Colleges, survey courses and small film and inspection firms want a camera aircraft that they can build from a kit and repair themselves. They ask for a coaxial tricopter: three arms, with an upper and a lower rotor on each. We sell it from our catalogue, complete except for the camera, its gimbal, the charger and the hand-held transmitter.

It flies in dry weather from grass and gravel. Learners will strike twigs with the rotors and land hard, so whatever breaks must be replaceable singly with hand tools. It travels by car with its rotors on. Customers already own gimbals that clamp to round rails, and battery packs of several sizes; the aircraft must take both. Whoever cuts the power must not reach into a rotor.

We are a small model-aircraft firm with mills, lathes, saws, routers, presses, printers and a paint booth. Our regular suppliers cast, forge, mould, thermoform, extrude, laminate carbon, cut and bend sheet, anodise, wind springs, and make circuit boards.

| Need | Target or limit |
|---|---|
| Volume | 500 a year |
| Payload on the rails | 2.5 kg |
| Gimbal rails | 8 mm diameter, 155 mm apart |
| Clear height under the rails' mounts | at least 140 mm |
| Mass with the smallest pack, no payload | 3.2 kg |
| Heaviest take-off | 7.5 kg, with full lift at least 1.5 times the weight |
| Supply | 22.2 V packs with XT90 plug, from 136 x 74 x 31 mm and 720 g up to 2 kg |
| Flight with full payload | at least 10 minutes, with any pack in that range |
| Circle swept by all rotors | at most 1.15 m |
| Main plug to nearest rotor | at least 30 mm |
| Load at each arm's end | 45 N upward |
| Firm landing | 250 N on each side's landing gear |
| Catalogue price | at most 2,400 dollars |

The designer's answer:

## What 7.5 kg asks of six rotors

The heaviest take-off weighs 74 N, so full lift must reach 110 N. I estimate 20 N from a 381 mm propeller at 7,000 rpm, or 120 N from six. Lift goes with the fourth power of diameter: at the same speed, 330 mm propellers give 120 x (330/381)^4 = 68 N and cannot lift the aircraft.

With the payload forward, a front rotor carries about 13 N in the heaviest hover. Ideal power is then 89 W. At an assumed 60% efficiency that is 148 W at 5,600 rpm, or 0.25 N m. At 20 N the same sum gives 0.38 N m. A bought 4708 outrunner of 380 rpm a volt is rated at 0.3 N m, with a peak of 0.5, so it drives the propeller directly. Its open bell suits dry weather.

## How far out the rotors stand

I put the rotor axes 315 mm from the centre. Neighbouring tips pass 165 mm apart, and the swept circle is 1,011 mm. The discs reach in to 124.5 mm, so the tail pair overlaps the canopy's tail by 14 mm and the rear tray by 38 mm. The front pairs overlap the canopy's wings by about 21 mm and the front tray's corners by 9.

A reach of 364 mm would clear them all and still keep within 1.15 m. It costs 49 mm more tube and leads on every arm, about 36 g in tube alone, and the mass is already tight. I keep the short arms for now, but the lost lift must be measured: the limit leaves none to spare. At rest, the blades clear the canopy by about 7 mm and the rear tray by nearly 10.

## One bay for the small pack, a tray for the large

The flat pack lies between two centre plates 36 mm apart, on foam strips, near the centre of mass. A bay for every pack up to 2 kg would make the whole frame taller, so thick packs hang under a rear tray instead.

That tray also lengthens flight with large packs. With the payload and the 5 Ah pack the aircraft draws about 35 A: 80% of 5 Ah lasts 7 minutes. A 2 kg pack holds about 14 Ah and the draw rises to some 47 A, which gives 14 minutes.

It helps balance too. The payload sits 107.5 mm ahead of the centre and alone shifts the centre of mass 2.5 x 107.5 / 6.1 = 44 mm forward. A 2 kg pack under the tray's middle brings that down to about 17 mm.

## Aluminium arms, and what holds them

Carbon plates and tubes would be lighter. The price decided for aluminium, until the mass came out too high. The model below still has 6061 for the top plate (2 mm) and the arms, 7075 for the lower plate (2.5 mm), which takes the legs.

Each arm is a 30 x 1 mm tube, 205 long. A 20 mm tube is strong enough, but the 30 mm one is 3.5 times as stiff for 1.5 times the metal, and it leaves room for six leads and cooling air. With 45 N at the rotor axis, the outer clamp's peg holes see 45 x 219 = 9,860 N mm on about 530 mm³, or 19 MPa. The cable slot sees about 21 MPa. Two split clamps 30 mm apart hold each tube; the outer one takes 45 x 249 / 30 = 374 N. Pegs set the tubes' angle, and pins stop them creeping out.

## Blades that give way

A one-piece propeller is simpler, but one strike scraps all of it. Each blade here turns on its own post, swings back when struck, folds along the arm for the car, and is replaced alone, by one of matching weight.

An 11.5 g blade with its centre of mass at 83 mm pulls 0.0115 x 0.083 x 733² = 513 N at 7,000 rpm. Its root of glass-filled nylon, 12 x 6 mm, leaves 40 mm² beside the eye: 13 MPa on average. The peak at the eye's edge, and its fatigue, have still to be worked out. A light wave washer is meant to keep it folded in the car; the pull straightens it in flight.

## Legs that stand wide

Vertical legs under the plate would stand 94 mm apart and tip over at about 11 degrees. Splayed by 20 degrees they put the skids 240 mm apart, for about 27 degrees.

A 250 N landing bends each socket with 250 x 73 = 18 N m, so its flange spreads four bolts over rows 22.5 mm apart. The 15 mm skid, resting on its end caps, sees 15.8 N m at its middle. The peg holes there face sideways, where bending is least, so without any help from the T-joint that is about 115 MPa; 7075 leaves room for harder landings. A threaded nut closes a collet on each leg, and the leg pulls out by hand.

## Camera in front, leads out of the way

A 20 mm keel under the lower plate carries both trays. The rails hang from the front tray in rubber grommets, to damp vibration.

Each speed controller sits on the back of its motor's aluminium plate, which takes its heat. Placed in the centre, the six would send eighteen phase leads down the arms; this way each arm carries four power leads and two signal pairs. They are loosely twisted, with slack for opening a pod. The compass lies between two arms, on the far side from the pack's leads, and the frame bolts are stainless.

## Where moulds pay

A kit takes 12 arm clamps, 12 blades, 6 pod halves and 6 keel caps, which is 3,000 to 6,000 of each a year. Moulding in glass-filled nylon suits these numbers. One mould makes upper and lower pod halves, and one makes both T-joint halves, which saves two tools. Most walls get 1 degree of draft, and the bolt holes of clamps and side walls 0.6.

Plates and trays are flat laser-cut blanks without bends. Tubes are sawn, then drilled or slotted where needed. Hub parts and rail rings are milled; lock screws, leg nuts and the canopy's post and knob are turned. Skid caps are moulded rubber, and the canopy's tabs are printed. The canopy is vacuum-formed ABS, since 500 a year does not justify a large injection mould. Motors, controllers, radios, connectors, grommets and fasteners are bought.

## Building and repairing it

Motors go on their plates and into the pod halves, which close round the tubes. Leg sockets, power inlet and keel go under the lower plate. Clamps, arms and side walls drop onto their pegs, a jig carries the pods, and the top plate follows with its electronics. Sixteen through-bolts close the frame, and two screws fix the inlet's leads to the power board. Trays, legs, pack, canopy and propellers come next, and the power plug last. One knob frees the canopy, and eight screws open a pod.

## Against the brief

- **Volume:** served by moulds for the repeated pieces.
- **Payload 2.5 kg:** stress in hover is low in the rails, 17 MPa with the load at their front end, and in the front tray, about 19 MPa with the load in the middle. A firm landing, 500 N on 6.1 kg, makes that some 140 and 160. A load at the rails' front end pulls 3.6 times as hard on the front rings, so the tray may bend; this needs a sum, and a thicker tray if it fails. The hold of grommets and keel clamps is to be tested. Rubber alone must not keep a camera aloft, so a removable M3 screw crosses each rail 5 mm from both ends. With its head it is 15 mm long and cannot pass the 13 mm hole of a rail ring.
- **Rails:** met, 8 mm at 155 mm.
- **Clear height:** met, 160 mm under the rail rings.
- **Mass 3.2 kg:** missed. The pieces add up to about 3.5 kg, the price of aluminium, and the leads add 0.1: the twelve power leads, 0.35 m each at some 25 g a metre, weigh 105 g. Carbon saves some 40%, so 0.4 / 0.4 = 1 kg of plates and tubes would have to change to it. They weigh only 0.77 kg without the motor plates, which must stay aluminium for the heat. Carbon thus saves 0.3 kg at most, and the last 0.1 must come off other pieces. Which ones, and the carbon's strength, fastenings and price, have to be worked out.
- **Take-off and lift:** 7.4 kg with payload and largest pack, to be weighed. I estimate full lift at 1.6 times 7.5 kg, or 1.5 when the forward payload lets only the front rotors run at full; to be tested. Neither counts what the lower rotors lose in the upper ones' wake, so the 1.5 isn't shown. If a measured pair falls short, the blades need more pitch or the arms more reach.
- **Packs:** met for size, in the bay or under the tray. Two hook-and-loop straps for the tray, 16 x 400 mm, lie loose in the kit's box; the model carries the flat pack and does without them. They must stay ahead of 115 mm behind the centre, clear of the lower rotor, so the tray's slots end at 113 mm and none can be threaded further back. The tray's front half has the same slots, so it can be fitted either way round.
- **Ten minutes with payload:** missed with the smallest pack, at 7. About 14 with the largest, to be tested. Ten minutes at 35 A take 5.8 Ah, more than the smallest holds. Will the buyer count them from about 1.3 kg up, where 80% of 9 Ah at some 40 A lasts 10.8? The draw must be measured before that weight is settled.
- **Swept circle:** met, 1,011 mm.
- **Plug to rotor:** met, 41 mm. The plug pulls down, but hangs at the lower blades' height; whether a hand stays clear of them is to be tried, and a pull cord added if not.
- **45 N at the arms:** tube stress is low; the pods' grip is to be tested.
- **Landing:** to be tested. I estimate up to 400 MPa at one countersink in the lower plate, against about 500 for 7075. The T-joints stand only 2 mm off the ground, so a harder landing strikes them. At 250 N the skid alone bends about 1.1 mm, before its rubber gives: the caps must grow, or the joints be shown to stand the blow. What gravel's grit does to the open motors is also to be tested.
- **Repair with hand tools:** met for blades, tubes and legs, which screws and nuts hold. Leads soldered to the power board would tie the power inlet to an iron, so it comes with leads whose lugs screw to the board. The plates' pressed-in nuts need a press, and the pods' inserts are set hot, so plates and pod halves come with these fitted, in the kit and as spares.
- **Rotors on in the car:** the blades fold; whether the washers hold them on rough roads is to be tested.
- **Price:** not costed, which must be done before release. Shared moulds, flat plates and bought motors serve it; the carbon that the mass needs will raise it.

The blade tips' tightest gaps are about 4 mm, from the tail rotors to the canopy knob and to the keel's end. Each motor's bell turns about 1.8 mm inside its pod's opening. Both need checking under load.

I have not yet put the carbon into the model below. The carbon, the last 0.1 kg, the price, the lift, the blade roots, the front tray, the skid caps, the measured draw and the buyer's answer on the ten minutes hold up its release.

design.py (build123d, millimetres) builds the pieces and their assembly, and ends with product, the parts list, where each made piece names the folder of its shop programs. Its other words: bodies: what moves as one, the first standing still; joins: how the copies of a body hold; joints: a tree, each at 0 in the pose drawn; holds_by: the pair that keeps a setting, or hand, or load; cables: drawn only; order: each copy with the way it comes from, and how far; show: about six seconds of the product at work; carries: the load of its use; yearly: how many are made in a year; spec: the ratings, loads, sizes and flows of such a product; drives: what moves each axis; tools: tool points with their payload; balances: it walks, flies, swims or balances. Part 1 of 3:

FILE: design.py
"""Y6 coaxial tricopter. +x is the nose; heights count from the plane of the arm axes."""

import functools
import math
from bisect import bisect

from build123d import *


# ---- Layout
ARM_Z = 233  # arm axes above the floor
ARM_REACH = 315  # centre to each rotor axis
ARMS = (180, 60, -60)  # tail, left, right
ROTOR_NAMES = [f"{arm} {level}" for arm in ("tail", "left", "right") for level in ("upper", "lower")]
ROTOR_ANGLES = (99, 81, 159, 140, 39.5, 21)
SHEET = 2  # plates
STOUT = 2.5  # the lower plate and the motor plates
BAY = 36  # between the centre plates
ROOF, BELLY = BAY / 2 + SHEET, BAY / 2 + STOUT  # outer faces of the top and the lower plate
DRAFT, PIN_DRAFT = 1, 0.6  # of walls, and of cored holes
LEAD = 0.4  # lead-in chamfers
BLEND = 1  # inside corners of mouldings
CLAMP_GAP = 0.2  # each half of a clamp stops short of the tube's middle
CLEAR = {2.5: 2.8, 3: 3.4}  # clearance holes
PITCH = {2.5: 0.45, 3: 0.5, 4: 0.7}
TRAP_AF = 5.1  # pocket for an ISO 4032 M2.5 nut or an ISO 4762 M2.5 head
SINK_D = {2.5: 5.6, 3: 6.72}  # countersinks for ISO 10642 heads
CLINCH = {3: (4.2, 6.3, 1.5), 4: (5.4, 7.9, 2)}  # self-clinching nuts: hole in the sheet, body, its height
PEG_D, PEG_HOLE, PEG_HIGH = 3.8, 4, 1  # pegs that clock the tubes
FOOT_PEG_D, FOOT_PEG_HOLE, FOOT_PEG_HIGH, FOOT_BOSS_D = 2.8, 3, 1.6, 4  # pegs that place clamps and side walls on the plates

# ---- Tubes
TUBE_WALL = 1
ARM_D = 30
ARM_ROOT, ARM_LENGTH = 61, 205
LEG_D = 20
SKID_D, SKID_LENGTH = 15, 250
KEEL_D = 20
KEEL_REAR, KEEL_LENGTH = -120, 280
RAIL_D, RAIL_REAR, RAIL_LENGTH = 8, 35, 150
RAIL_STOP = 5  # from each end of a rail to the screw that keeps it in its rings

# ---- Centre frame
CLAMP_AT = (66, 96)  # along each arm
CLAMP_WIDTH, CLAMP_BOLT, CLAMP_POST, CLAMP_WALL, CLAMP_PEG = 10, 19.5, 7.5, 2.5, 11
WEB = 3  # of clamps and hangers
WINDOW_AT, WINDOW, WINDOW_R = 81, (17, 18), 4  # cable window over each arm
CABLE_SLOT, CABLE_SLOT_R = (17, 16), 3  # in the arm tube under it
LOCK_AT, POST_AT = 108, 116  # lock screws under the front arms, canopy post over the tail arm
PIN_D, PIN_HOLE = 3, 3.5  # their tips stand in the tubes
WAVE = 0.5  # the steel of the spring washers under the lock screws and the post
LOWER_OUTLINE = [(-124, 10), (-107, 27), (-20, 69), (12, 88), (33, 100), (59, 108), (69, 99), (80, 70), (80, 20), (88, 12)]
TOP_OUTLINE = [(-128, 17), (24, 98), (52, 98), (73, 77), (73, 27), (88, 12)]
LOWER_WINDOWS = [(0, 0, 28, 24), (41, 0, 30, 38), (-38, 0, 28, 36)]  # x, y, length, width
TOP_WINDOWS = [(0, 0, 50, 42), (55, 0, 28, 40), (-48, 0, 16, 30)]
SIDE_MIDDLE, SIDE_TURN, SIDE_SPAN = (-58, 40), 16, 59  # side walls, post to post
SIDE_WALL, SIDE_POST, SIDE_ARCH = 2.8, 7.4, (34, 8)
SIDE_PEGS, SIDE_BOSS_HIGH = [(21, 0.8), (-21, 0.8)], 4

# ---- Pod. Rows: x from the rotor axis, half width, half height
POD_ROWS = [(-53, 17.5, 17.5), (-40, 23.3, 18.6), (-25, 31.5, 21.5), (-12, 36.6, 26), (0, 38, 28), (12, 36.2, 27),
            (22, 31.4, 23.4), (32, 23.6, 17.2), (40, 14.6, 10.8), (44, 8, 6), (45.5, 3, 2.4)]
POD_ROOM = [(-51, 13.2, 13.2), (-40, 20, 15.4), (-25, 28.8, 19), (-12, 34.2, 23.6), (0, 35.7, 25.7), (12, 33.8, 24.6),
            (22, 28.7, 20.8), (32, 20.3, 14.3), (38, 13.4, 9.4), (41.5, 7.5, 5), (42.8, 3, 2)]
POD_NECK = -91
TUBE_END = ARM_ROOT + ARM_LENGTH - ARM_REACH
POD_PEG = -70
MOTOR_SEAT_D, MOTOR_SEAT_Z, SEAT_DRAFT = 60, 17, 3
NECK_BOLTS = [(x, side * 19) for x in (-82, -52) for side in (1, -1)]
HEAD_BOLTS = [(x, side * y) for x, y in ((-24, 27), (31, 18)) for side in (1, -1)]
BOSS_D, BOSS_HIGH, BOLT_SEAT = 8, 6.5, 3.5
PLATE_BOLTS = [(34, 0), (-29.5, 17), (-29.5, -17)]
PLATE_BOSS_D, INSERT_D, INSERT_LENGTH = 6.6, 3.5, 4  # the hole for an M2.5 heat-set insert, whose knurl stands proud of it and melts in
MOTOR_Z = 7  # the motor's foot
MOTOR_PLATE_D, MOTOR_PLATE_EYE, MOTOR_PLATE_EAR = 54, 10, 8
LEAD_WINDOW = (19, -3, 11, 13)  # for the phase leads and their plug: x, y, length, width
AIR_WINDOWS = [(-20.5, 0, 8, 16), (0, -19.5, 16, 6)]

# ---- Motor 4708, heights from its foot
MOTOR_D, MOTOR_HIGH = 55, 25.5
MOTOR_BOLT_CIRCLE = 25  # four M3
BASE_D, BASE_HIGH, STEM_D, STEM_HIGH = 31, 3.5, 13, 16
SHAFT_D, PILOT = 4, 1.5
BEARING_D, BEARING_WIDE, BEARING_Z = 9, 4, (1.5, 12)  # 684ZZ
CLIP_D, CLIP_GROOVE, CLIP_THICK = 7, 3.2, 0.6  # DIN 6799 3.2
STATOR_D, STATOR_Z, STATOR_STACK, TEETH, TOOTH = 47, 6.5, 8, 24, 1.8
COIL_FROM, COIL_TO, COIL_WIDE, COIL_OVER = 15, 22, 3.6, 2.1
POLES, MAGNET, AIR_GAP = 22, (2, 5.6, 9), 0.4
RING_Z, RING_HIGH, RING_WALL = 4.5, 12.3, 1.6
BELL_RIM, BELL_RIM_Z, BELL_SEAT_D, SPOKES, SPOKE_WIDE, BELL_RECESS = 3.5, 18, 19, 6, 3.2, 1.3
VENT_AT, VENT, VENT_TURN = 21, (6, 1.8), 10

# ---- Propeller
PROP_D = 381
PIVOT_AT = 24.5
HUB_THICK, HUB_END_D, HUB_WIDE, HUB_DISC_D = 3, 11, 9.4, 18.6
HUB_BOLT_AT, HUB_SCALLOP = 6, 3.1
HUB_POST_D = 5.4
PILOT_HOLE, PILOT_LEAD = 4, 0.3
PIVOT_SEAT, PIVOT_PLAY, PIVOT_SUNK = 5, 0.06, 1.5  # each blade turns on a plain post of the strap, which stands in a seat of the base
PIVOT_HOLE, BLADE_EYE = 3.2, 5.15
ROOT_WIDE, ROOT_END, ROOT_EDGE = 12, 46, 0.6
ROOT_THICK, ROOT_DROP = 6, 1  # the root hangs this far under the aerofoil, so that pull and thrust together bear near the middle of its eye
ROOT_TAIL = 10.5  # from the eye's centre to the root's inner end, under the strap
ROOT_CORE_AT, ROOT_CORE, ROOT_CORE_DEEP, ROOT_CORE_DRAFT = 12, (12, 4), 2, 10  # a pocket in the underside keeps the root's walls even
WASHER_D, WASHER_HOLE, WASHER_THICK = 10, 5.3, 0.5
SHIM_THICK, WAVE_D, WAVE_STRIP, WAVE_GAP = 0.5, 11, 0.3, 0.55
HUB_GAP = WAVE_GAP + SHIM_THICK + ROOT_THICK + WASHER_THICK
HUB_Z = MOTOR_Z + MOTOR_HIGH
BLADE_Z = HUB_Z + HUB_THICK + WAVE_GAP + SHIM_THICK + ROOT_THICK / 2
# radius; leading edge y, z; trailing edge y, z; thickness
BLADE_ROWS = [(29, 4, 0, -4, 0, 2.4), (34, 5.8, 0.3, -6, -1, 2.8), (39, 8.6, 0.9, -9, -2.8, 3), (45, 13.8, 1.6, -15.4, -6, 3.1), (53, 13.6, 1.6, -20.4, -8.4, 3.1),
              (62, 12.8, 1.5, -19.6, -7.7, 3), (120, 9, 1.5, -13, -2.9, 2.3), (PROP_D / 2, 6.5, 1.9, -7.5, 0.4, 1.4)]  # the tip rises 1.2, away from canopy and tray
BLADE_KNEE = 62  # the flared root ends, the long taper begins
BLADE_SPANS = [[a + (b - a) * k / n for k in range(n + 1)] for a, b, n in ((BLADE_ROWS[0][0], BLADE_KNEE, 10), (BLADE_KNEE, PROP_D / 2, 5))]
AEROFOIL = [(0, 0), (0.05, 0.5), (0.15, 0.85), (0.3, 1), (0.55, 0.82), (0.8, 0.42), (1, 0)]  # share of the chord, share of the thickness
BLADE_LAND, BLADE_BACK, BLADE_ARCH = 0.8, 0.75, 0.03  # edge thickness; share of the thickness above the arch; its rise as a share of the chord
FOLD = {"upper": (-118, 134), "lower": (-125, 132)}  # just short of where a blade meets the hub or the motor

# ---- Landing gear. Lengths run down the leg from the lower plate
SPLAY, SKID_Y, SKID_DROP = 20, 120, 221
LEG_RUN = (SKID_DROP - BELLY) / math.cos(math.radians(SPLAY))
LEG_Y = SKID_Y - LEG_RUN * math.sin(math.radians(SPLAY))
LEG_TOP, LEG_LENGTH = 4, 200
FLANGE, FLANGE_THICK = (49, 33), 4.5
FLANGE_INBOARD, FLANGE_ROOT = 4.5, 2  # from the leg to the flange's middle, and the fillet round the socket's foot
FLANGE_SINK_D = 26  # a countersink on the plate's side cores the corner behind that fillet
FLANGE_BOLTS = [(side * x, y) for side in (1, -1) for x, y in ((13, 15), (20, -7.5))]  # y points inboard
SOCKET_D, SOCKET_PITCH, SOCKET_THREAD = 25, 1.5, (19.5, 35.5)  # M25 x 1.5
SOCKET_BODY_D, RUN_OUT = 25.8, 2.4
COLLET_D, COLLET_END, COLLET_TAPER, COLLET_SLIT = 23.2, 47, 4, 1.6
LEG_PLAY, PLAY_RAMP = 0.2, 3  # the bore is this much wider above the collet
CROSS_AT, CROSS_PAD, CROSS_HOLE = 15, (29, 8), 3.2  # the cross bolt stays in the socket: it stops and clocks the leg's slotted end
NUT_AT, NUT_LENGTH, NUT_D, NUT_BARREL, NUT_NOSE_D = 25.5, 27, 30, 16, 23.5
NUT_THREAD, NUT_RELIEF = 10, 4
GRIP_GROOVE, GRIP_DEEP, GRIP_STEP = 1.1, 0.5, 2.7  # grooves in the red nuts and screws
TEE_WALL, TEE_LENGTH, TEE_HIGH, TEE_BOLT, TEE_BOSS_HIGH = 2.5, 31, 30, (14.4, 15), 8
TEE_GUSSET = [(11, 28), (17.5, 16.5)]  # from the sleeve to each boss
TEE_RIB = (1.6, 0.6)  # down the middle of the sleeve: width, height
TEE_PEG, TEE_CORE_D = 20, 17
CAP_AT, CAP_LENGTH, CAP_MOUTH_D, CAP_D, CAP_CROWN = 105, 25, 17.6, 24, 3.5
RUBBER_GRIP = 0.5  # caps and grommets are this much tight

# ---- Keel, trays and rails
KEEL_DROP, TRAY_DROP = 33.5, 50
KEEL_HANGERS = (-80, 66)
HANGER_WIDTH, HANGER_BOLT, HANGER_POST, HANGER_WALL, KEEL_CAP_HIGH, TRAP_DEEP = 7, 14.5, 6.5, 2.2, 5, 2.8
HEEL_AT, HEEL_HIGH = 1.7, 0.35  # outside each screw a heel of the cap comes down on the hanger, so that the ear levers the band tight
REAR_TRAY_AT, REAR_TRAY, TRAY_CORNER, REAR_HANGER = -71, (184, 74), 7, 41
STRAP_SLOT_AT, STRAP_SLOT = (29, 32.5), (26, 3)  # no slot lies further out, where a strap could meet the tail's lower rotor
BONE_Y, BONE, BONE_END = 15.5, (27, 3), (10, 5)
TRAY_EYE_AT, TRAY_EYE = (25.5, 18.5), (6.5, 9)
TRAY_SLOT = (14, 5.5)
FRONT_TRAY_AT, FRONT_TRAY, FRONT_CORNER, FRONT_HANGER = 107.5, (69, 184), 4, 30
FRONT_SLOTS = [(15, 78, 10), (0, 78, 6), (-15, 78, 10), (5, 55, 14), (-16, 55, 14)]  # x, y, length
FRONT_SLOT_WIDE = 3
RAIL_SPACING, RAIL_DROP = 155, 63.5
RAIL_HANGER_D, RAIL_HANGER_THICK, RAIL_HANGER_BOLT, RAIL_HANGER_TAP = 19, 5, 6.75, 6
GROMMET_HOLE, GROMMET_D, GROMMET_LIP = 13, 15, 3.5
TRAY_HANGERS = [REAR_TRAY_AT + side * REAR_HANGER for side in (-1, 1)] + [FRONT_TRAY_AT + side * FRONT_HANGER for side in (-1, 1)]

# ---- Canopy
CANOPY_SHEET, CANOPY_WALL = 1.5, 1.2  # before and after forming
CANOPY_TAIL, CANOPY_WING, CANOPY_HEM, CANOPY_FOOT = -139, 116, -8, -14  # trimmed sizes; where the skin would run out
HEM_LIP, HEM_MARKS = 2, (0, 9, 18, 26, 34, 40, 46, 52, 58, 64, 70, 88, CANOPY_WING)  # the trim line lies on the sheet's flange, in arcs through these y
EDGE_AT, EDGE_SPREAD, EDGE_Z = (-132, 20.5), 0.53, 22  # the straight side edges
CREST = [(-160, 27), (-116, 34.8), (-60, 52), (0, 49), (50, 41), (115, 31)]  # x, height
BOW = [(0, 110, 46), (28, 101, 37), (55, 86, 23), (85, 88, 20), (124, 91, 19)]  # y, x of the skirt, length of the shoulder
ROOF_POWER, SHOULDER_POWER, RIDGE, SKIRT_LEAN = 1.5, 1.8, 8, 2.5
DROOP_FROM, DROOP = 100, 2.7
RIBS = (0, 5, 10, 16, 23, 31, 40, 50, 61, 72, 83, 93, 101, 108, 115, 122)
OVAL = [(-57, 0), (-52, 15), (-35, 28), (-5, 37.5), (27, 41), (57, 38.5), (78, 28), (89, 13), (92, 0)]
OVAL_STEP, OVAL_CROWN, OVAL_FLANK = 0.7, 3, 32
BEAD_HIGH, BEAD_WIDE, BEAD_FLANK = 1, 6, 52  # round the oval
CREASE = [(98, 0), (95, 15), (86, 33), (77, 52), (74.5, 73), (75, 90), (77, 103)]  # along the shoulder, and back across each wing
CREASE_STEP, CREASE_FLANK, CUFF_FLANK, CUFF_Z = (-0.5, 0, -1.3), 10, 40, 26  # outside it the skin steps back and down
DIMPLE_D, DIMPLE_Z, DIMPLE_FLANK, KNOB_HOLE = 12, 32.8, 50, 6
KNOB_D, KNOB_HIGH, KNOB_STUD = 8.5, 10, 9
POST_D, POST_TAP, POST_FLATS, POST_FLATS_HIGH = 8, 7.5, 7, 5
CUSHION_D, CUSHION, CUSHION_PANEL, CUSHION_SQUEEZE = 9, 1.5, 1.5, 0.3  # a grommet in the canopy keeps the knob tight: flange diameter and thickness, groove
POST_HIGH = DIMPLE_Z - CUSHION_PANEL - CUSHION + CUSHION_SQUEEZE - WAVE - ROOF
LOCK_D, LOCK_HIGH = 18, 20
STUD_D, RELIEF_D, RELIEF = 4, 3, 1.3  # M4 studs and their thread relief
LOCK_THREAD, POST_THREAD, STUD_PIN = STOUT + 2.8, SHEET + 2.8, 3.7
TAB_Y, TAB_WIDE, TAB_HOOK, TAB_THICK, TAB_FOOT, TAB_PLAY = 64, 9, 4, 3, 3, 0.3
TAB_EDGE, NOTCH_R = 67.5, 2.5  # the floor of the tabs' notches in the top plate, and its corners

# ---- Electrics
PACK, PACK_PAD, PAD_AT = (136, 74, 31), (120, 10, 3), (11, 29)  # a flat pack lies between foam strips in the bay; thicker ones go under the rear tray
STOP_HEAD, STOP_STEM = 6, 8  # a rubber plug in the tail arm stops the pack
PACK_FRONT = STOP_HEAD - ARM_ROOT + PACK[0]
PACK_LEADS, PACK_LEAD_Z, PACK_LOOP = (21.5, 27.5), 5, (29, -60)  # where its leads leave it, and the x and z of their slack loop
STRAP_WIDE, STRAP_THICK, GATE_SLOT = 16, 1, 3  # a strap round the noses of both plates shuts the bay
GATE_END = LOWER_OUTLINE[-1][0]
INLET_AT, INLET_FLANGE, INLET_EARS, INLET_PLAY = (62, 49), (40, 12, 3), 32, 0.4  # XT90E-M, facing down through the lower plate
INLET_CUP = (5.6, 4.5)
FEED_AT, FEED_WINDOW, FEED_LANES, FEED_Z = (62, 47), (14, 22), (58.5, 66), 29  # its leads rise through the top plate
STACK = (65, 38)  # four M3, clear of the flight controller's case
BOARD_APOTHEM, BOARD_THICK, BOARD_HOLE, BOARD_CORNER = 37, 2, 3.2, 3
SPACER_HIGH, STANDOFF_FLATS, STANDOFF_HIGH, STANDOFF_STUD, STANDOFF_RELIEF = 3, 5.5, 8, 6, 1.5 * PITCH[3]
BOARD_Z = ROOF + SPACER_HIGH
DECK_RIM, DECK_WINDOW, DECK_Z = 4.5, (24.5, 0, 12, 26), BOARD_Z + BOARD_THICK + STANDOFF_HIGH
FOAM, FOAM_AT = (9, 9, 2), 12
CONTROLLER, RADIO, GPS, ESC = (36, 36, 9), (30, 16, 7), (17, 17, 8), (27, 13, 5.5)
ESC_AT = (-6, 18.4)
# Place and turn of the satellite receiver, the control receiver and the telemetry radio. The compass lies between two arms, opposite the pack's leads
RECEIVERS_AT = [((-16, -52), -28), ((-8, 58), 28), ((-101, 0), -90)]
# Connectors: length, width, height; pole pitch; pin diameter; plug length outside the socket
XT30, XT90, PH = ((11, 10.2, 5.2), 5, 1.6, 14), ((16, 21, 10), 10.9, 3.8, 20), ((7, 8, 4.8), 2, 0.6, 4)
MR30 = ((10, 12, 5.2), 3.5, 0, 5.5)
FEED_POST = ((9, 9, 3), 14, 6, 0)  # M4 screw terminals for the inlet's leads
LUG_THICK, LUG_HOLE, LUG_NECK, LUG_LENGTH = 1, 4.3, 5.5, 12.5  # lengths from the middle of the ring
GH = {poles: ((6, 1.25 * (poles + 1), 3.6), 1.25, 0, 3) for poles in (3, 4, 6)}
XT30_NOSE, XT30_LEGS, XT30_LEG_HOLE = (6, 8.8, 3.8), (5, 5.5), 1  # XT30PW-F: its nose, and its two soldered legs ahead of the pins
XT90_IN = 11
# Signal sockets in the cases: the way each faces, its place to the left, its height, its kind. On the controller: six motors, supply, three receivers
CONTROLLER_PORTS = [(turn, left, 1.2, GH[poles]) for turn, left, poles in ((180, 3, 3), (180, -3, 3), (90, -6, 3), (90, -12, 3), (-90, 12, 3), (-90, 6, 3),
                                                                           (90, 11, 3), (-90, -6, 6), (90, 4, 3), (180, 11, 4))]
RECEIVER_PORTS = [(90, 0, 4, GH[6]), (-90, -3, 2, GH[3]), (90, -11, 2, GH[4])]
XT30_AT, XT30_APART, FEED_PADS_AT, PH_AT, PH_TURN = 29, 7.5, 24.5, 33, 120  # the feed's screws lie under the deck's window
PIN_BACK, PIN_PLAY, PLUG_IN, PLUG_GRIP = 3, 0.3, 0.5, 0.04
EDGE_GUARD, GUARD_LIP = 1, 1.4  # cable grommets
POWER_LANES, POWER_LEVEL, SIGNAL_LANE, SIGNAL_LEVEL = (1.7, 5), -3, 3, 2  # where the leads enter and leave an arm tube
TWIST_SPAN, TWISTS, TWIST_SPREAD = (100, 256), 3, 2.1  # between, they are loosely twisted: the slack lets a pod be opened
BATTERY_LEAD, POWER_LEAD, PHASE_LEAD, CORE_LEAD, SIGNAL_LEAD = 5, 3, 2.5, 1.1, 1.6  # 10, 14, 16 and 26 AWG; a twisted pair

BOTTOM = (Align.CENTER, Align.CENTER, Align.MIN)
TOP = (Align.CENTER, Align.CENTER, Align.MAX)


def tan(degrees):
    return math.tan(math.radians(degrees))


def polar(radius, degrees, across=0):
    """The place that lies radius along a direction and across to its left."""
    c, s = math.cos(math.radians(degrees)), math.sin(math.radians(degrees))
    return (radius * c - across * s, radius * s + across * c)


def shifted(place, by):
    return (place[0] + by[0], place[1] + by[1])


def both_sides(points):
    return [*points, *((x, -y) for x, y in reversed(points) if y)]


def four_ways(x, y):
    return [(a * x, b * y) for a in (1, -1) for b in (1, -1)]


def fair(rows, x, level_start=False):
    """The row at x, on smooth curves through the rows that never overshoot them."""
    k = min(max(bisect([row[0] for row in rows], x) - 1, 0), len(rows) - 2)
    step = rows[k + 1][0] - rows[k][0]
    t = (x - rows[k][0]) / step
    values = []
    for column in range(1, len(rows[0])):
        rates = [(b[column] - a[column]) / (b[0] - a[0]) for a, b in zip(rows, rows[1:])]
        slopes = [0 if level_start else rates[0], *(2 * p * q / (p + q) if p * q > 0 else 0 for p, q in zip(rates, rates[1:])), rates[-1]]
        values.append((1 + 2 * t) * (1 - t) ** 2 * rows[k][column] + t * t * (3 - 2 * t) * rows[k + 1][column]
                      + step * t * (1 - t) * ((1 - t) * slopes[k] - t * slopes[k + 1]))
    return values


def spline(points):
    return Edge.make_spline([Vector(p) for p in points], parameters=list(range(len(points))))


def closed_below(points, floor=None):
    """A section: a spline through the points, shut by a line, or by three if it stands on a floor."""
    first, last = points[0], points[-1]
    corners = [last, first] if floor is None else [last, (*last[:2], floor), (*first[:2], floor), first]
    return Wire([spline(points), *(Edge.make_line(a, b) for a, b in zip(corners, corners[1:]))])


def turned(profile):
    """A body of revolution about z through (radius, z) corners."""
    with BuildPart() as body:
        with BuildSketch(Plane.XZ):
            Polygon(*profile, align=None)
        revolve(axis=Axis.Z)
    return body.part


CLAMP_BOLTS = [polar(at, arm, side * CLAMP_BOLT) for arm in ARMS for at in CLAMP_AT for side in (1, -1)]
SIDE_BOLTS = [(SIDE_MIDDLE[0] + dx, side * (SIDE_MIDDLE[1] + dy)) for side in (1, -1) for dx, dy in (polar(end * SIDE_SPAN / 2, SIDE_TURN) for end in (1, -1))]
FRAME_BOLTS = CLAMP_BOLTS + SIDE_BOLTS
CLAMP_PEGS = [polar(at, arm, side * CLAMP_PEG) for arm in ARMS for at in CLAMP_AT for side in (1, -1)]
WALL_PEGS = both_sides([shifted(SIDE_MIDDLE, polar(along, SIDE_TURN, across)) for along, across in SIDE_PEGS])
INLET_BOLTS = [shifted(INLET_AT, (0, side * INLET_EARS / 2)) for side in (1, -1)]
LEG_BOLTS = [(x, side * (LEG_Y - y)) for side in (-1, 1) for x, y in FLANGE_BOLTS]
KEEL_BOLTS = [(x, side * HANGER_BOLT) for x in KEEL_HANGERS for side in (1, -1)]
SUNK_BOLTS = {2.5: KEEL_BOLTS + INLET_BOLTS, 3: LEG_BOLTS}  # no head stands under the pack
TRAY_BOLTS = [(x, side * HANGER_BOLT) for x in TRAY_HANGERS for side in (1, -1)]
RAIL_HANGERS = [(x, side * RAIL_SPACING / 2) for side in (1, -1) for x in TRAY_HANGERS[2:]]
RAIL_BOLTS = [(x, y + side * RAIL_HANGER_BOLT) for x, y in RAIL_HANGERS for side in (1, -1)]
RAIL_STOPS = [(x, side * RAIL_SPACING / 2) for side in (1, -1) for x in (RAIL_REAR + RAIL_STOP, RAIL_REAR + RAIL_LENGTH - RAIL_STOP)]
STACK_BOLTS = four_ways(STACK[0] / 2, STACK[1] / 2)
MOTOR_BOLTS = [polar(MOTOR_BOLT_CIRCLE / 2, 45 + 90 * k) for k in range(4)]
LOCKS = [polar(LOCK_AT, arm) for arm in ARMS[1:]]
# Each connection on the board: its kind, the middle of its pins, the way it faces, its number of poles. The first is the inlet's two leads
SOCKETS = ([(FEED_POST, (FEED_PADS_AT, 0), 0, 2)] + [(XT30, polar(XT30_AT, arm, side * XT30_APART), arm, 2) for arm in ARMS for side in (1, -1)]
           + [(PH, polar(PH_AT, PH_TURN), PH_TURN, 3)])


# ---------------------------------------------------------------- plates

def centre_plate(corners, radius, windows):
    """What both centre plates have: an outline, windows, and the slot of the battery strap."""
    with BuildSketch() as outline:
        Polygon(*reversed(both_sides(corners)), align=None)
        fillet(outline.vertices(), radius)
        for x, y, length, width in windows:
            with Locations((x, y)):
                RectangleRounded(length, width, radius, mode=Mode.SUBTRACT)
        with Locations((PACK_FRONT + STRAP_THICK - GATE_SLOT / 2, 0)):
            SlotOverall(STRAP_WIDE + GATE_SLOT, GATE_SLOT, rotation=90, mode=Mode.SUBTRACT)
    return outline.sketch


def make_lower_plate():
    with BuildPart() as plate:
        with BuildSketch():
            add(centre_plate(LOWER_OUTLINE, 6, LOWER_WINDOWS))
            with Locations(INLET_AT):
                RectangleRounded(XT90[0][2] + INLET_PLAY, XT90[0][1] + INLET_PLAY, 1.5, mode=Mode.SUBTRACT)
        extrude(amount=STOUT)
        for places, diameter in ((FRAME_BOLTS, CLINCH[3][0]), (LOCKS, CLINCH[4][0]), (CLAMP_PEGS + WALL_PEGS, FOOT_PEG_HOLE)):
            with Locations(places):
                Hole(diameter / 2)
        for size, places in SUNK_BOLTS.items():
            with Locations([(x, y, STOUT) for x, y in places]):
                CounterSinkHole(CLEAR[size] / 2, SINK_D[size] / 2, counter_sink_angle=90)
    return plate.part


def make_top_plate():
    with BuildPart() as plate:
        with BuildSketch():
            add(centre_plate(TOP_OUTLINE, 4, TOP_WINDOWS))
            with Locations([Rot(0, 0, arm) * Pos(WINDOW_AT, 0) for arm in ARMS]):
                RectangleRounded(*WINDOW, WINDOW_R, mode=Mode.SUBTRACT)
            with Locations(FEED_AT):
                RectangleRounded(*FEED_WINDOW, WINDOW_R, mode=Mode.SUBTRACT)
            with Locations([(TAB_EDGE + TAB_WIDE, side * TAB_Y) for side in (1, -1)]):
                RectangleRounded(2 * TAB_WIDE, TAB_WIDE + 2 * TAB_PLAY, NOTCH_R, mode=Mode.SUBTRACT)  # they keep the canopy from swinging about its knob
        extrude(amount=SHEET)
        for places, diameter in ((FRAME_BOLTS, CLEAR[3]), (STACK_BOLTS, CLINCH[3][0]), ([(-POST_AT, 0)], CLINCH[4][0]), (CLAMP_PEGS, FOOT_PEG_HOLE)):
            with Locations(places):
                Hole(diameter / 2)
    return plate.part


def make_deck():
    x, y, length, width = DECK_WINDOW
    with BuildPart() as deck:
        with BuildSketch():
            RectangleRounded(STACK[0] + 2 * DECK_RIM, STACK[1] + 2 * DECK_RIM, DECK_RIM)
            with Locations((x, y), (-x, y)):
                RectangleRounded(length, width, 3, mode=Mode.SUBTRACT)
        extrude(amount=SHEET)
        with Locations(STACK_BOLTS):
            Hole(CLEAR[3] / 2)
    return deck.part


def make_motor_plate():
    """It also takes the heat of the speed controller on its back."""
    radius, ear = MOTOR_PLATE_D / 2, MOTOR_PLATE_EAR / 2
    tangents = []
    for x, y in PLATE_BOLTS:
        way, spread = math.degrees(math.atan2(y, x)), math.degrees(math.acos((radius - ear) / math.hypot(x, y)))
        turns = (way - spread, way + spread) if y == 0 else sorted((math.copysign(180, y), way - math.copysign(spread, y)))
        tangents.append([(0, 0), polar(radius, turns[0]), *(shifted((x, y), polar(ear, turn)) for turn in turns), polar(radius, turns[1])])
    with BuildPart() as plate:
        with BuildSketch():
            Circle(radius)
            for corners in tangents:
                Polygon(*corners, align=None)
            Polygon((0, 0), *(shifted(bolt, (-ear, 0)) for bolt in PLATE_BOLTS[1:]), align=None)
            with Locations(PLATE_BOLTS):
                Circle(ear)
            Circle(MOTOR_PLATE_EYE / 2, mode=Mode.SUBTRACT)
            for x, y, length, width in (LEAD_WINDOW, *AIR_WINDOWS):
                with Locations((x, y)):
                    RectangleRounded(length, width, 2.5, mode=Mode.SUBTRACT)
        extrude(amount=STOUT)
        with Locations(MOTOR_BOLTS):
            Hole(CLEAR[3] / 2)
        with Locations(PLATE_BOLTS):
            Hole(CLEAR[2.5] / 2)
    return plate.part


def make_rear_tray():
    with BuildPart() as tray:
        with BuildSketch():
            RectangleRounded(*REAR_TRAY, TRAY_CORNER)
            with Locations(four_ways(*STRAP_SLOT_AT)):
                SlotOverall(*STRAP_SLOT, mode=Mode.SUBTRACT)
            with Locations(four_ways(*TRAY_EYE_AT)):
                RectangleRounded(*TRAY_EYE, 2, mode=Mode.SUBTRACT)
            SlotOverall(*TRAY_SLOT, mode=Mode.SUBTRACT)
            with Locations((0, BONE_Y), (0, -BONE_Y)):
                SlotOverall(BONE[0] - BONE_END[0], BONE[1], mode=Mode.SUBTRACT)
                with GridLocations(BONE[0] - BONE_END[0], 0, 2, 1):
                    SlotOverall(*BONE_END, mode=Mode.SUBTRACT)
        extrude(amount=SHEET)
        with Locations(four_ways(REAR_HANGER, HANGER_BOLT)):
            Hole(CLEAR[2.5] / 2)
    return tray.part


def make_front_tray():
    with BuildPart() as tray:
        with BuildSketch():
            RectangleRounded(*FRONT_TRAY, FRONT_CORNER)
            for x, y, length in FRONT_SLOTS:
                with Locations((x, y), (x, -y)):
                    SlotOverall(length, FRONT_SLOT_WIDE, mode=Mode.SUBTRACT)
        extrude(amount=SHEET)
        with Locations(four_ways(FRONT_HANGER, HANGER_BOLT) + [(x - FRONT_TRAY_AT, y) for x, y in RAIL_BOLTS]):
            Hole(CLEAR[2.5] / 2)
    return tray.part


# ---------------------------------------------------------------- tubes, along x from their first end

def tube(diameter, length):
    with BuildPart() as piece:
        with BuildSketch(Plane.YZ):
            Circle(diameter / 2)
            Circle(diameter / 2 - TUBE_WALL, mode=Mode.SUBTRACT)
        extrude(amount=length)
    return piece.part


ARM_PEGS = [at - ARM_ROOT for at in (*CLAMP_AT, ARM_REACH + POD_PEG)]
LEG_PEG = LEG_RUN - TEE_PEG - LEG_TOP
LEG_SLOT = CROSS_AT - LEG_TOP + 3 / 2  # its floor bears on the M3 cross bolt


def make_arm_tube():
    with BuildPart() as arm:
        add(tube(ARM_D, ARM_LENGTH))
        with BuildSketch():
            with Locations((WINDOW_AT - ARM_ROOT, 0)):
                RectangleRounded(*CABLE_SLOT, CABLE_SLOT_R)
            with Locations((POST_AT - ARM_ROOT, 0)):
                Circle(PIN_HOLE / 2)
        extrude(amount=ARM_D, mode=Mode.SUBTRACT)
        with Locations((LOCK_AT - ARM_ROOT, 0)):
            Cylinder(PIN_HOLE / 2, ARM_D, align=TOP, mode=Mode.SUBTRACT)
        with Locations([(x, 0) for x in ARM_PEGS]):
            Hole(PEG_HOLE / 2)
    return arm.part


def make_leg_tube():
    with BuildPart() as leg:
        add(tube(LEG_D, LEG_LENGTH))
        with Locations((LEG_PEG, 0)):
            Hole(PEG_HOLE / 2)
        Box(2 * LEG_SLOT, 2 * LEG_D, CROSS_HOLE, mode=Mode.SUBTRACT)  # open, so that the leg pulls out once its nut is slack
    return leg.part


def make_skid_tube():
    with BuildPart() as skid:
        add(tube(SKID_D, SKID_LENGTH))
        with Locations((SKID_LENGTH / 2, 0)):
            Hole(PEG_HOLE / 2)
    return skid.part


def make_keel():
    with BuildPart() as keel:
        add(tube(KEEL_D, KEEL_LENGTH))
        for places, side in ((TRAY_HANGERS, BOTTOM), (KEEL_HANGERS, TOP)):
            with Locations([(x - KEEL_REAR, 0) for x in places]):
                Cylinder(PEG_HOLE / 2, KEEL_D, align=side, mode=Mode.SUBTRACT)  # under the caps
    return keel.part


def make_rail():
    with BuildPart() as rail:
        add(tube(RAIL_D, RAIL_LENGTH))
        with Locations((RAIL_STOP, 0), (RAIL_LENGTH - RAIL_STOP, 0)):
            Hole(CLEAR[3] / 2)
    return rail.part


# ---------------------------------------------------------------- clamps and side walls

def saddle(diameter, wall, width, height, bolt, post, screw):
    """Half a clamp, above a tube along x: a shell on the tube, two bolt posts and a web up to its foot."""
    with BuildPart() as half:
        with BuildSketch(Plane.XY.offset(CLAMP_GAP)):
            Rectangle(width, 2 * diameter)
        extrude(amount=diameter, taper=DRAFT)
        Cylinder(diameter / 2 + wall, 2 * width, rotation=(0, 90, 0), mode=Mode.INTERSECT)
        with BuildSketch(Plane.XY.offset(CLAMP_GAP)) as plan:
            Rectangle(WEB, 2 * bolt)
            with GridLocations(0, 2 * bolt, 1, 2):
                Circle(post / 2)
            fillet(plan.vertices().filter_by(lambda v: abs(abs(v.X) - WEB / 2) < 0.01), BLEND / 2)
        extrude(amount=height - CLAMP_GAP, taper=DRAFT)
        with Locations((0, bolt, CLAMP_GAP), (0, -bolt, CLAMP_GAP)):
            Cone(CLEAR[screw] / 2 + height * tan(PIN_DRAFT), CLEAR[screw] / 2, height - CLAMP_GAP, align=BOTTOM, mode=Mode.SUBTRACT)
        Cylinder(diameter / 2, 2 * width, rotation=(0, 90, 0), mode=Mode.SUBTRACT)
    return half.part


def bolt_pocket(depth, turn=0):
    """The pocket of an M2.5 head or nut, opening upward from z = 0."""
    with BuildPart() as pocket:
        for z in (0, depth):
            with BuildSketch(Plane.XY.offset(z)):
                RegularPolygon(TRAP_AF / 2 + z * tan(DRAFT), 6, major_radius=False, rotation=turn)
        loft(ruled=True)
    return pocket.part


def foot_peg():
    radius = FOOT_PEG_D / 2
    return turned([(0, 0), (radius, 0), (radius, FOOT_PEG_HIGH - LEAD), (radius - LEAD, FOOT_PEG_HIGH), (0, FOOT_PEG_HIGH)])


def make_arm_clamp():
    with BuildPart() as clamp:
        add(saddle(ARM_D, CLAMP_WALL, CLAMP_WIDTH, BAY / 2, CLAMP_BOLT, CLAMP_POST, 3))
        with Locations((0, CLAMP_PEG, BAY / 2), (0, -CLAMP_PEG, BAY / 2)):
            Cone(FOOT_BOSS_D / 2 + ARM_D / 2 * tan(DRAFT), FOOT_BOSS_D / 2, ARM_D / 2, align=TOP)
            add(foot_peg())
        Cylinder(ARM_D / 2, 2 * CLAMP_WIDTH, rotation=(0, 90, 0), mode=Mode.SUBTRACT)
        with Locations((0, 0, ARM_D / 2 - PEG_HIGH)):
            Cylinder(PEG_D / 2, PEG_HIGH + CLAMP_WALL / 2, align=BOTTOM)
    return clamp.part


def make_keel_hanger():
    return saddle(KEEL_D, HANGER_WALL, HANGER_WIDTH, KEEL_DROP - BELLY, HANGER_BOLT, HANGER_POST, 2.5)


def make_tray_hanger():
    return saddle(KEEL_D, HANGER_WALL, HANGER_WIDTH, TRAY_DROP - KEEL_DROP, HANGER_BOLT, HANGER_POST, 2.5)


def make_keel_cap():
    """Its screws are tightened 0.15 N m past the torque that their locking patches take."""
    with BuildPart() as cap:
        add(saddle(KEEL_D, HANGER_WALL, HANGER_WIDTH, KEEL_CAP_HIGH, HANGER_BOLT, BOSS_D, 2.5))
        with BuildSketch(Plane.XY.offset(CLAMP_GAP)):
            with GridLocations(0, 2 * HANGER_BOLT, 1, 2):
                Circle(BOSS_D / 2)
            Rectangle(2 * BOSS_D, 2 * (HANGER_BOLT + HEEL_AT), mode=Mode.SUBTRACT)
        extrude(amount=-HEEL_HIGH)
        with Locations([(0, side * HANGER_BOLT, KEEL_CAP_HIGH - TRAP_DEEP) for side in (1, -1)]):
            add(bolt_pocket(KEEL_D), mode=Mode.SUBTRACT)
        with Locations((0, 0, KEEL_D / 2 - PEG_HIGH)):
            Cylinder(PEG_D / 2, PEG_HIGH + HANGER_WALL / 2, align=BOTTOM)
    return cap.part


def side_arch():
    """The opening in the foot of a side wall."""
    span, rise = SIDE_ARCH
    with BuildPart() as arch:
        with BuildSketch(Plane.XZ) as outline:
            Trapezoid(span, rise, 70, align=(Align.CENTER, Align.MIN))
            fillet(outline.vertices().group_by(Axis.Y)[-1], rise - 1)
        extrude(amount=SIDE_POST, both=True)
    return arch.part


def make_side_wall():
    bore, mouth = CLEAR[3] / 2, CLEAR[3] / 2 + BAY / 2 * tan(PIN_DRAFT)
    with BuildPart() as wall:
        with BuildSketch():
            with Locations((0, (SIDE_POST - SIDE_WALL) / 2 - 0.4)):
                Rectangle(SIDE_SPAN, SIDE_WALL)
        extrude(amount=BAY, taper=PIN_DRAFT)
        with GridLocations(SIDE_SPAN, 0, 2, 1):
            Cone(SIDE_POST / 2, SIDE_POST / 2 - BAY * tan(PIN_DRAFT), BAY, align=BOTTOM)
        fillet(wall.edges(Select.NEW).filter_by(lambda e: e.length > BAY - 1), BLEND)
        with GridLocations(SIDE_SPAN, 0, 2, 1):
            add(turned([(0, 0), (mouth, 0), (bore, BAY / 2), (mouth, BAY), (0, BAY)]), mode=Mode.SUBTRACT)  # cored from both ends
        add(side_arch(), mode=Mode.SUBTRACT)
        with Locations(SIDE_PEGS):
            Cone(FOOT_BOSS_D / 2, FOOT_BOSS_D / 2 - SIDE_BOSS_HIGH * tan(5 * DRAFT), SIDE_BOSS_HIGH, align=BOTTOM)
            add(foot_peg(), rotation=(180, 0, 0))
    return wall.part


# ---------------------------------------------------------------- pod

@functools.cache
def pod_body(share):
    """The upper half of the pod: its outside (share 0), the room in it (1), or a skin between them."""
    rows = POD_ROWS if share == 0 else POD_ROOM
    start, nose, end = rows[0][0], 22, rows[-1][0]
    count = round((nose - start) / 5)
    stations = [start + (nose - start) * k / count for k in range(count)] + [nose + (end - nose) * math.sin(math.radians(a)) / math.sin(math.radians(80)) for a in range(0, 81, 10)]
    sections = []
    for x in stations:
        wide, high = fair(rows, x)
        if 0 < share < 1:
            wide, high = (inner * share + outer * (1 - share) for inner, outer in zip((wide, high), fair(POD_ROWS, x)))
            x += (1 - share) * max(x - nose, 0) / 10
        sections.append(closed_below([(x, wide * math.cos(math.radians(a)), high * math.sin(math.radians(a))) for a in range(-15, 196, 15)]))
    if share == 0:  # the plain neck meets the head in a crease
        return Solid.make_loft([sections[0].moved(Pos(POD_NECK - 1 - start, 0)), sections[0]], ruled=True) + Solid.make_loft(sections)
    return Solid.make_loft(sections)


def motor_opening():
    return turned([(0, -1), (MOTOR_SEAT_D / 2 + (MOTOR_SEAT_Z + 1) * tan(SEAT_DRAFT) - 0.5, -1), (MOTOR_SEAT_D / 2 - MOTOR_SEAT_Z * tan(SEAT_DRAFT) - 0.5, 2 * MOTOR_SEAT_Z), (0, 2 * MOTOR_SEAT_Z)])


def seat_for_tube(diameter, start, end, peg):
    """The room of a tube along x, less the peg that stands in its hole. Its ends lean for the mould."""
    with BuildPart() as seat:
        with BuildSketch(Plane.XY.offset(-1)):
            with Locations(((start + end) / 2, 0)):
                Rectangle(end - start + 2 * diameter / 2 * tan(DRAFT) + 0.1, 2 * diameter)
        extrude(amount=diameter, taper=DRAFT)
        Cylinder(diameter / 2, 4 * max(abs(start), abs(end)), rotation=(0, 90, 0), mode=Mode.INTERSECT)
        with Locations((peg, 0, diameter / 2 - PEG_HIGH)):
            Cylinder(PEG_D / 2, diameter, align=BOTTOM, mode=Mode.SUBTRACT)
    return seat.part


def make_pod_half():
    """One moulding serves as top and bottom. Air comes in along the arm tube and leaves through the motors."""
    tall = 2 * MOTOR_SEAT_Z
    with BuildPart() as room:
        add(pod_body(1))
        for x, y in HEAD_BOLTS:
            with BuildSketch(Plane.XY.offset(-1)):
                SlotCenterPoint((1.1 * x, 1.1 * y), (x, y), BOSS_D)
            extrude(amount=tall, taper=-DRAFT, mode=Mode.SUBTRACT)
        for x, y in PLATE_BOLTS:
            with BuildSketch(Plane.XY.offset(MOTOR_Z)):
                SlotCenterPoint((1.15 * x, 1.15 * y), (x, y), PLATE_BOSS_D)
            extrude(amount=tall, taper=-DRAFT, mode=Mode.SUBTRACT)
    with BuildPart() as half:
        add(pod_body(0))
        split(bisect_by=Plane.XY)
        split(bisect_by=Plane((POD_NECK, 0, 0), z_dir=(1, 0, -tan(DRAFT))))
        with Locations(NECK_BOLTS):
            Cone(BOSS_D / 2, BOSS_D / 2 - BOSS_HIGH * tan(DRAFT), BOSS_HIGH, align=BOTTOM)
        fillet(half.edges(Select.NEW), BLEND)
        add(room.part, mode=Mode.SUBTRACT)
        add(seat_for_tube(ARM_D, POD_NECK - 5, TUBE_END, POD_PEG), mode=Mode.SUBTRACT)
        add(motor_opening(), mode=Mode.SUBTRACT)
        with Locations((TUBE_END + BOSS_D, 0, CLAMP_GAP)):
            Box(-POD_NECK, 2 * ARM_D, 1, align=(Align.MAX, Align.CENTER, Align.MAX), mode=Mode.SUBTRACT)  # the neck closes on the tube
        for x, y in NECK_BOLTS + HEAD_BOLTS:
            with Locations((x, y, BOLT_SEAT)):
                Hole(CLEAR[2.5] / 2)
                add(bolt_pocket(tall, trap_turn(x, y)), mode=Mode.SUBTRACT)
        with Locations([(x, y, MOTOR_Z) for x, y in PLATE_BOLTS]):
            Cylinder(INSERT_D / 2, INSERT_LENGTH + 1, align=BOTTOM, mode=Mode.SUBTRACT)
    return half.part


def trap_turn(x, y):
    """A nut turns a flat to the outside of the pod."""
    return 0 if (x, y) in NECK_BOLTS else math.degrees(math.atan2(y, x)) + 90


# ---------------------------------------------------------------- propeller

def make_hub_base():
    with BuildPart() as base:
        with BuildSketch() as outline:
            Rectangle(2 * PIVOT_AT, HUB_WIDE)
            Circle(HUB_DISC_D / 2)
            with GridLocations(2 * PIVOT_AT, 0, 2, 1):
                Circle(HUB_END_D / 2)
            fillet(outline.vertices().filter_by(lambda v: abs(abs(v.Y) - HUB_WIDE / 2) < 0.01), 4)
        extrude(amount=HUB_THICK)
        Hole(PILOT_HOLE / 2)  # on the motor's 4 mm shaft
        chamfer(base.edges(Select.LAST).filter_by(GeomType.CIRCLE).sort_by(Axis.Z)[0], PILOT_LEAD)
        with GridLocations(0, 2 * HUB_BOLT_AT, 1, 2):
            Hole(CLEAR[3] / 2)
        with Locations((PIVOT_AT, 0, HUB_THICK), (-PIVOT_AT, 0, HUB_THICK)):
            CounterBoreHole(PIVOT_HOLE / 2, PIVOT_SEAT / 2, PIVOT_SUNK)
        chamfer(base.edges(Select.LAST).filter_by(GeomType.CIRCLE).group_by(Axis.Z)[-1], PILOT_LEAD)
    return base.part


PIVOT_D = PIVOT_SEAT - PIVOT_PLAY


def make_hub_strap():
    """Posts upward; it is fitted the other way up. The pivot screws draw the outer posts hard into their seats."""
    with BuildPart() as strap:
        with BuildSketch() as outline:
            Rectangle(2 * PIVOT_AT, HUB_WIDE)
            with GridLocations(2 * PIVOT_AT, 0, 2, 1):
                Circle(HUB_END_D / 2)
            fillet(outline.vertices().filter_by(lambda v: abs(abs(v.Y) - HUB_WIDE / 2) < 0.01), 4)
            with GridLocations(0, 2 * HUB_BOLT_AT, 1, 2):
                Circle(HUB_SCALLOP, mode=Mode.SUBTRACT)  # the hub screws pass here
            fillet(outline.vertices().filter_by(lambda v: abs(v.X) < HUB_BOLT_AT), 2)
        extrude(amount=HUB_THICK)
        with Locations((0, 0, HUB_THICK)):
            Cylinder(HUB_POST_D / 2, HUB_GAP, align=BOTTOM)
            with GridLocations(2 * PIVOT_AT, 0, 2, 1):
                Cylinder(PIVOT_D / 2, HUB_GAP + PIVOT_SUNK, align=BOTTOM)
        chamfer(strap.edges().group_by(Axis.Z)[-1], PILOT_LEAD)
        with GridLocations(2 * PIVOT_AT, 0, 2, 1):
            Hole(3 / 2)  # M3
    return strap.part

def blade_chord(radius, hand):
    """Leading edge, trailing edge and thickness; the pivot is the origin. Hand 1 turns anticlockwise."""
    lead_y, lead_z, trail_y, trail_z, thick = fair(BLADE_ROWS, radius)
    return Vector(radius - PIVOT_AT, hand * lead_y, lead_z + ROOT_DROP), Vector(radius - PIVOT_AT, hand * trail_y, trail_z + ROOT_DROP), thick


def blade_arch(radius, hand):
    """The cambered line from the leading to the trailing edge."""
    lead, trail, _ = blade_chord(radius, hand)
    rise = BLADE_ARCH * (trail - lead).length
    return [lead + (trail - lead) * along + Vector(0, 0, 4 * rise * along * (1 - along)) for along, _ in AEROFOIL]


def blade_section(radius, hand):
    thick = blade_chord(radius, hand)[2]
    back, face = ([point + Vector(0, 0, way * (BLADE_LAND / 2 + share * (thick - BLADE_LAND) * full)) for point, (_, full) in zip(blade_arch(radius, hand), AEROFOIL)]
                  for way, share in ((1, BLADE_BACK), (-1, 1 - BLADE_BACK)))
    steps = [along for along, _ in AEROFOIL]
    return Wire([Edge.make_spline(back, parameters=steps), Edge.make_line(back[-1], face[-1]), Edge.make_spline(face, parameters=steps), Edge.make_line(face[0], back[0])])


def blade(hand):
    """Blades are weighed into pairs within 0.02 g, and each propeller is balanced on its pilot hole. Samples of each lot are proof-spun at 1.5 times top speed."""
    with BuildPart() as piece:
        with BuildSketch():
            with Locations(((ROOT_END - PIVOT_AT - ROOT_TAIL) / 2, 0)):
                SlotOverall(ROOT_END - PIVOT_AT + ROOT_TAIL, ROOT_WIDE)
        extrude(amount=ROOT_THICK / 2, both=True)
        chamfer(piece.edges().filter_by(lambda e: abs(abs(e.center().Z) - ROOT_THICK / 2) < 0.01), ROOT_EDGE)
        for span in BLADE_SPANS:
            add(Solid.make_loft([blade_section(radius, hand) for radius in span]))
        with BuildSketch(Plane.XY.offset(-ROOT_THICK / 2)):
            with Locations((ROOT_CORE_AT, 0)):
                SlotOverall(*ROOT_CORE)
        extrude(amount=ROOT_CORE_DEEP, taper=ROOT_CORE_DRAFT, mode=Mode.SUBTRACT)
        fillet(piece.edges(Select.LAST).group_by(Axis.Z)[-1], BLEND)
        Hole(BLADE_EYE / 2)
    return piece.part


def make_upper_blade():
    return blade(1)


def make_lower_blade():
    return blade(-1)


# ---------------------------------------------------------------- landing gear

def collet_radius(run):
    return COLLET_D / 2 - (run - SOCKET_THREAD[1]) * tan(COLLET_TAPER)


FLANGE_FACE = Plane.XY.rotated((SPLAY, 0, 0))  # the lower plate, seen from the leg


def flange_sink():
    return FLANGE_FACE * turned([(0, 0), (FLANGE_SINK_D / 2, 0), (0, -FLANGE_SINK_D / 2)])


def leg_socket_blank():
    """Without its holes. The leg runs down -z."""
    top = SOCKET_D / 2 * tan(SPLAY) + 1
    with BuildPart() as socket:
        add(turned([(0, top), (SOCKET_BODY_D / 2 + (top + SOCKET_THREAD[0]) * tan(DRAFT), top), (SOCKET_BODY_D / 2, -SOCKET_THREAD[0]),
                    (SOCKET_D / 2, -SOCKET_THREAD[0]), (SOCKET_D / 2, -SOCKET_THREAD[1]), (COLLET_D / 2, -SOCKET_THREAD[1]), (collet_radius(COLLET_END), -COLLET_END), (0, -COLLET_END)]))
        with BuildSketch(Plane.XY.offset(top)):
            Rectangle(CROSS_PAD[0] + 2 * (top + CROSS_AT) * tan(DRAFT), CROSS_PAD[1] + 1)
        extrude(amount=-top - CROSS_AT - CROSS_PAD[1] / 2, taper=DRAFT)
        split(bisect_by=FLANGE_FACE, keep=Keep.BOTTOM)
        for drop in (0, FLANGE_THICK / math.cos(math.radians(SPLAY))):
            with BuildSketch(Plane((0, 0, -drop), FLANGE_FACE.x_dir, FLANGE_FACE.z_dir)):
                with Locations((0, FLANGE_INBOARD)):
                    RectangleRounded(*(size - 2 * drop * tan(DRAFT) for size in FLANGE), 5)
        loft(ruled=True)
        fillet(socket.edges(Select.NEW).filter_by(lambda e: abs(FLANGE_FACE.to_local_coords(e.center()).Z + FLANGE_THICK) < 0.01), FLANGE_ROOT)
        add(flange_sink(), mode=Mode.SUBTRACT)
        for turn in (45, 135):
            with BuildSketch(Plane.XY.offset(-SOCKET_THREAD[1] - 1)):
                Rectangle(2 * SOCKET_D, COLLET_SLIT, rotation=turn)
            extrude(amount=-COLLET_END, taper=-DRAFT, mode=Mode.SUBTRACT)
    return socket.part


def make_leg_socket():
    with BuildPart() as socket:
        add(leg_socket_blank())
        Hole(LEG_D / 2)
        add(turned([(0, LEG_D), ((LEG_D + LEG_PLAY) / 2, LEG_D), ((LEG_D + LEG_PLAY) / 2, -SOCKET_THREAD[1] - 1), (LEG_D / 2, -SOCKET_THREAD[1] - 1 - PLAY_RAMP),
                    (0, -SOCKET_THREAD[1] - 1 - PLAY_RAMP)]), mode=Mode.SUBTRACT)
        with Locations((0, 0, -COLLET_END)):
            Cone(LEG_D / 2 + LEAD, LEG_D / 2 - LEAD, 2 * LEAD, align=BOTTOM, mode=Mode.SUBTRACT)
        with Locations(FLANGE_FACE):
            with Locations(FLANGE_BOLTS):
                Hole(CLEAR[3] / 2, 2 * FLANGE_THICK)
        with Locations(Location((0, 0, -CROSS_AT), (0, 90, 0))):
            Hole(CROSS_HOLE / 2)
    return socket.part


def grip_grooves(length):
    """Where the grooves on a red barrel of that length begin."""
    return [2 + k * GRIP_STEP for k in range(int((length - 2) / GRIP_STEP))]


def groove_ring(diameter, z):
    return turned([(diameter / 2 - GRIP_DEEP, z), (diameter, z), (diameter, z + GRIP_GROOVE), (diameter / 2 - GRIP_DEEP, z + GRIP_GROOVE)])


NUT_RELIEF_D = SOCKET_D + 0.4
NUT_CONE = NUT_THREAD + NUT_RELIEF


def make_leg_nut():
    """Its mouth lies on z = 0, its nose points to +z."""
    with BuildPart() as nut:
        add(turned([(SOCKET_D / 2, 0), (NUT_D / 2 - 0.8, 0), (NUT_D / 2, 0.8), (NUT_D / 2, NUT_BARREL), (NUT_NOSE_D / 2, NUT_LENGTH),
                    (collet_radius(NUT_AT + NUT_LENGTH), NUT_LENGTH), (collet_radius(NUT_AT + NUT_CONE), NUT_CONE),
                    (NUT_RELIEF_D / 2, NUT_CONE), (NUT_RELIEF_D / 2, NUT_THREAD), (SOCKET_D / 2, NUT_THREAD)]))
        for z in grip_grooves(NUT_BARREL):
            add(groove_ring(NUT_D, z), mode=Mode.SUBTRACT)
    return nut.part


TEE_BOLTS = [(side * TEE_BOLT[0], TEE_BOLT[1]) for side in (1, -1)]
TEE_FLOOR = LEG_RUN - LEG_TOP - LEG_LENGTH  # the leg's end above the skid's axis


def tee_body(wall):
    """Both sleeves with that wall: the skid lies along x, the leg along y."""
    with BuildPart() as body:
        with BuildSketch():
            Polygon((0, 0), (SKID_D / 2 + wall - 0.5, 0), (LEG_D / 2 + wall, TEE_FLOOR - 0.5), (LEG_D / 2 + wall, 2 * TEE_HIGH), (0, 2 * TEE_HIGH), align=None)
        revolve(axis=Axis.Y)
        Cylinder(SKID_D / 2 + wall, 2 * TEE_LENGTH, rotation=(0, 90, 0))
    return body.part


def make_tee_half():
    """One moulding serves as the outer and the inner half."""
    with BuildPart() as half:
        with BuildSketch(Plane.XY.offset(CLAMP_GAP)):
            Rectangle(TEE_LENGTH, 2 * TEE_HIGH)
        extrude(amount=LEG_D, taper=DRAFT)
        add(tee_body(TEE_WALL), mode=Mode.INTERSECT)
        with BuildSketch(Plane.XY.offset(CLAMP_GAP)):
            Polygon(*TEE_GUSSET[::-1], *((-x, y) for x, y in TEE_GUSSET), align=None)
        extrude(amount=TEE_WALL, taper=DRAFT)
        with BuildSketch(Plane.XY.offset(LEG_D / 2)):
            with Locations((0, (TEE_FLOOR + TEE_HIGH) / 2)):
                SlotOverall(TEE_HIGH - TEE_FLOOR - 1, TEE_RIB[0], rotation=90)
        extrude(amount=TEE_WALL + TEE_RIB[1], taper=DRAFT)
        with Locations([(x, y, CLAMP_GAP) for x, y in TEE_BOLTS]):
            Cone(BOSS_D / 2, BOSS_D / 2 - TEE_BOSS_HIGH * tan(DRAFT), TEE_BOSS_HIGH, align=BOTTOM)
        add(seat_for_tube(SKID_D, -TEE_LENGTH, TEE_LENGTH, 0), mode=Mode.SUBTRACT)
        add(seat_for_tube(LEG_D, TEE_FLOOR, 2 * TEE_HIGH, TEE_PEG), rotation=(0, 0, 90), mode=Mode.SUBTRACT)
        add(seat_for_tube(TEE_CORE_D, PEG_D, TEE_FLOOR + 1, -TEE_HIGH), rotation=(0, 0, 90), mode=Mode.SUBTRACT)
        with Locations([(x, y, BOLT_SEAT) for x, y in TEE_BOLTS]):
            Hole(CLEAR[2.5] / 2)
            add(bolt_pocket(LEG_D, 30), mode=Mode.SUBTRACT)
    return half.part


CAP_BORE, CAP_DEEP = SKID_D - RUBBER_GRIP, SKID_LENGTH / 2 - CAP_AT


def make_skid_cap():
    """Its mouth lies on z = 0."""
    with BuildPart() as cap:
        with BuildSketch(Plane.XZ) as section:
            with BuildLine():
                Polyline((0, CAP_LENGTH), (0, CAP_DEEP), (CAP_BORE / 2, CAP_DEEP), (CAP_BORE / 2, LEAD), (CAP_BORE / 2 + LEAD, 0), (CAP_MOUTH_D / 2, 0), (CAP_D / 2, CAP_LENGTH - CAP_CROWN))
                TangentArc((0, CAP_LENGTH), (CAP_D / 2 - 1.5, CAP_LENGTH - CAP_CROWN + 1.8), tangent=(1, 0))
                RadiusArc((CAP_D / 2 - 1.5, CAP_LENGTH - CAP_CROWN + 1.8), (CAP_D / 2, CAP_LENGTH - CAP_CROWN), 2)
            make_face()
        revolve(axis=Axis.Z)
    return cap.part


RAIL_HANGER_HIGH = RAIL_DROP - TRAY_DROP - SHEET


def make_rail_hanger():
    """The rail runs along z, the tray lies at +y."""
    with BuildPart() as hanger:
        with BuildSketch() as outline:
            Circle(RAIL_HANGER_D / 2)
            Rectangle(RAIL_HANGER_D, RAIL_HANGER_HIGH, align=(Align.CENTER, Align.MIN))
            fillet(outline.vertices().group_by(Axis.Y)[-1], 0.5)
        extrude(amount=RAIL_HANGER_THICK)
        Hole(GROMMET_HOLE / 2)
        chamfer(hanger.edges(Select.LAST).filter_by(GeomType.CIRCLE), LEAD)
        with Locations([Location((side * RAIL_HANGER_BOLT, RAIL_HANGER_HIGH, RAIL_HANGER_THICK / 2), (-90, 0, 0)) for side in (1, -1)]):
            Cylinder(2.5 / 2, RAIL_HANGER_TAP, align=TOP, mode=Mode.SUBTRACT)  # M2.5
    return hanger.part


# ---------------------------------------------------------------- turned screws: the shoulder lies on z = 0, the stud points to -z

def stud(thread, pin=0):
    """Corners from the tip to the shoulder: a plain pin if it has one, the thread, its relief."""
    tip = [(0, -thread - pin), (PIN_D / 2 - LEAD, -thread - pin), (PIN_D / 2, LEAD - thread - pin), (PIN_D / 2, -thread)] if pin else [(0, -thread), (STUD_D / 2 - 0.5, -thread)]
    return [*tip, (STUD_D / 2, 0.5 - thread), (STUD_D / 2, -RELIEF), (RELIEF_D / 2, -RELIEF), (RELIEF_D / 2, 0)]


LOCK_PROFILE = [*stud(LOCK_THREAD, STUD_PIN), (LOCK_D / 2 - LEAD, 0), (LOCK_D / 2, LEAD), (LOCK_D / 2, LOCK_HIGH - 2), (LOCK_D / 2 - 2, LOCK_HIGH), (0, LOCK_HIGH)]
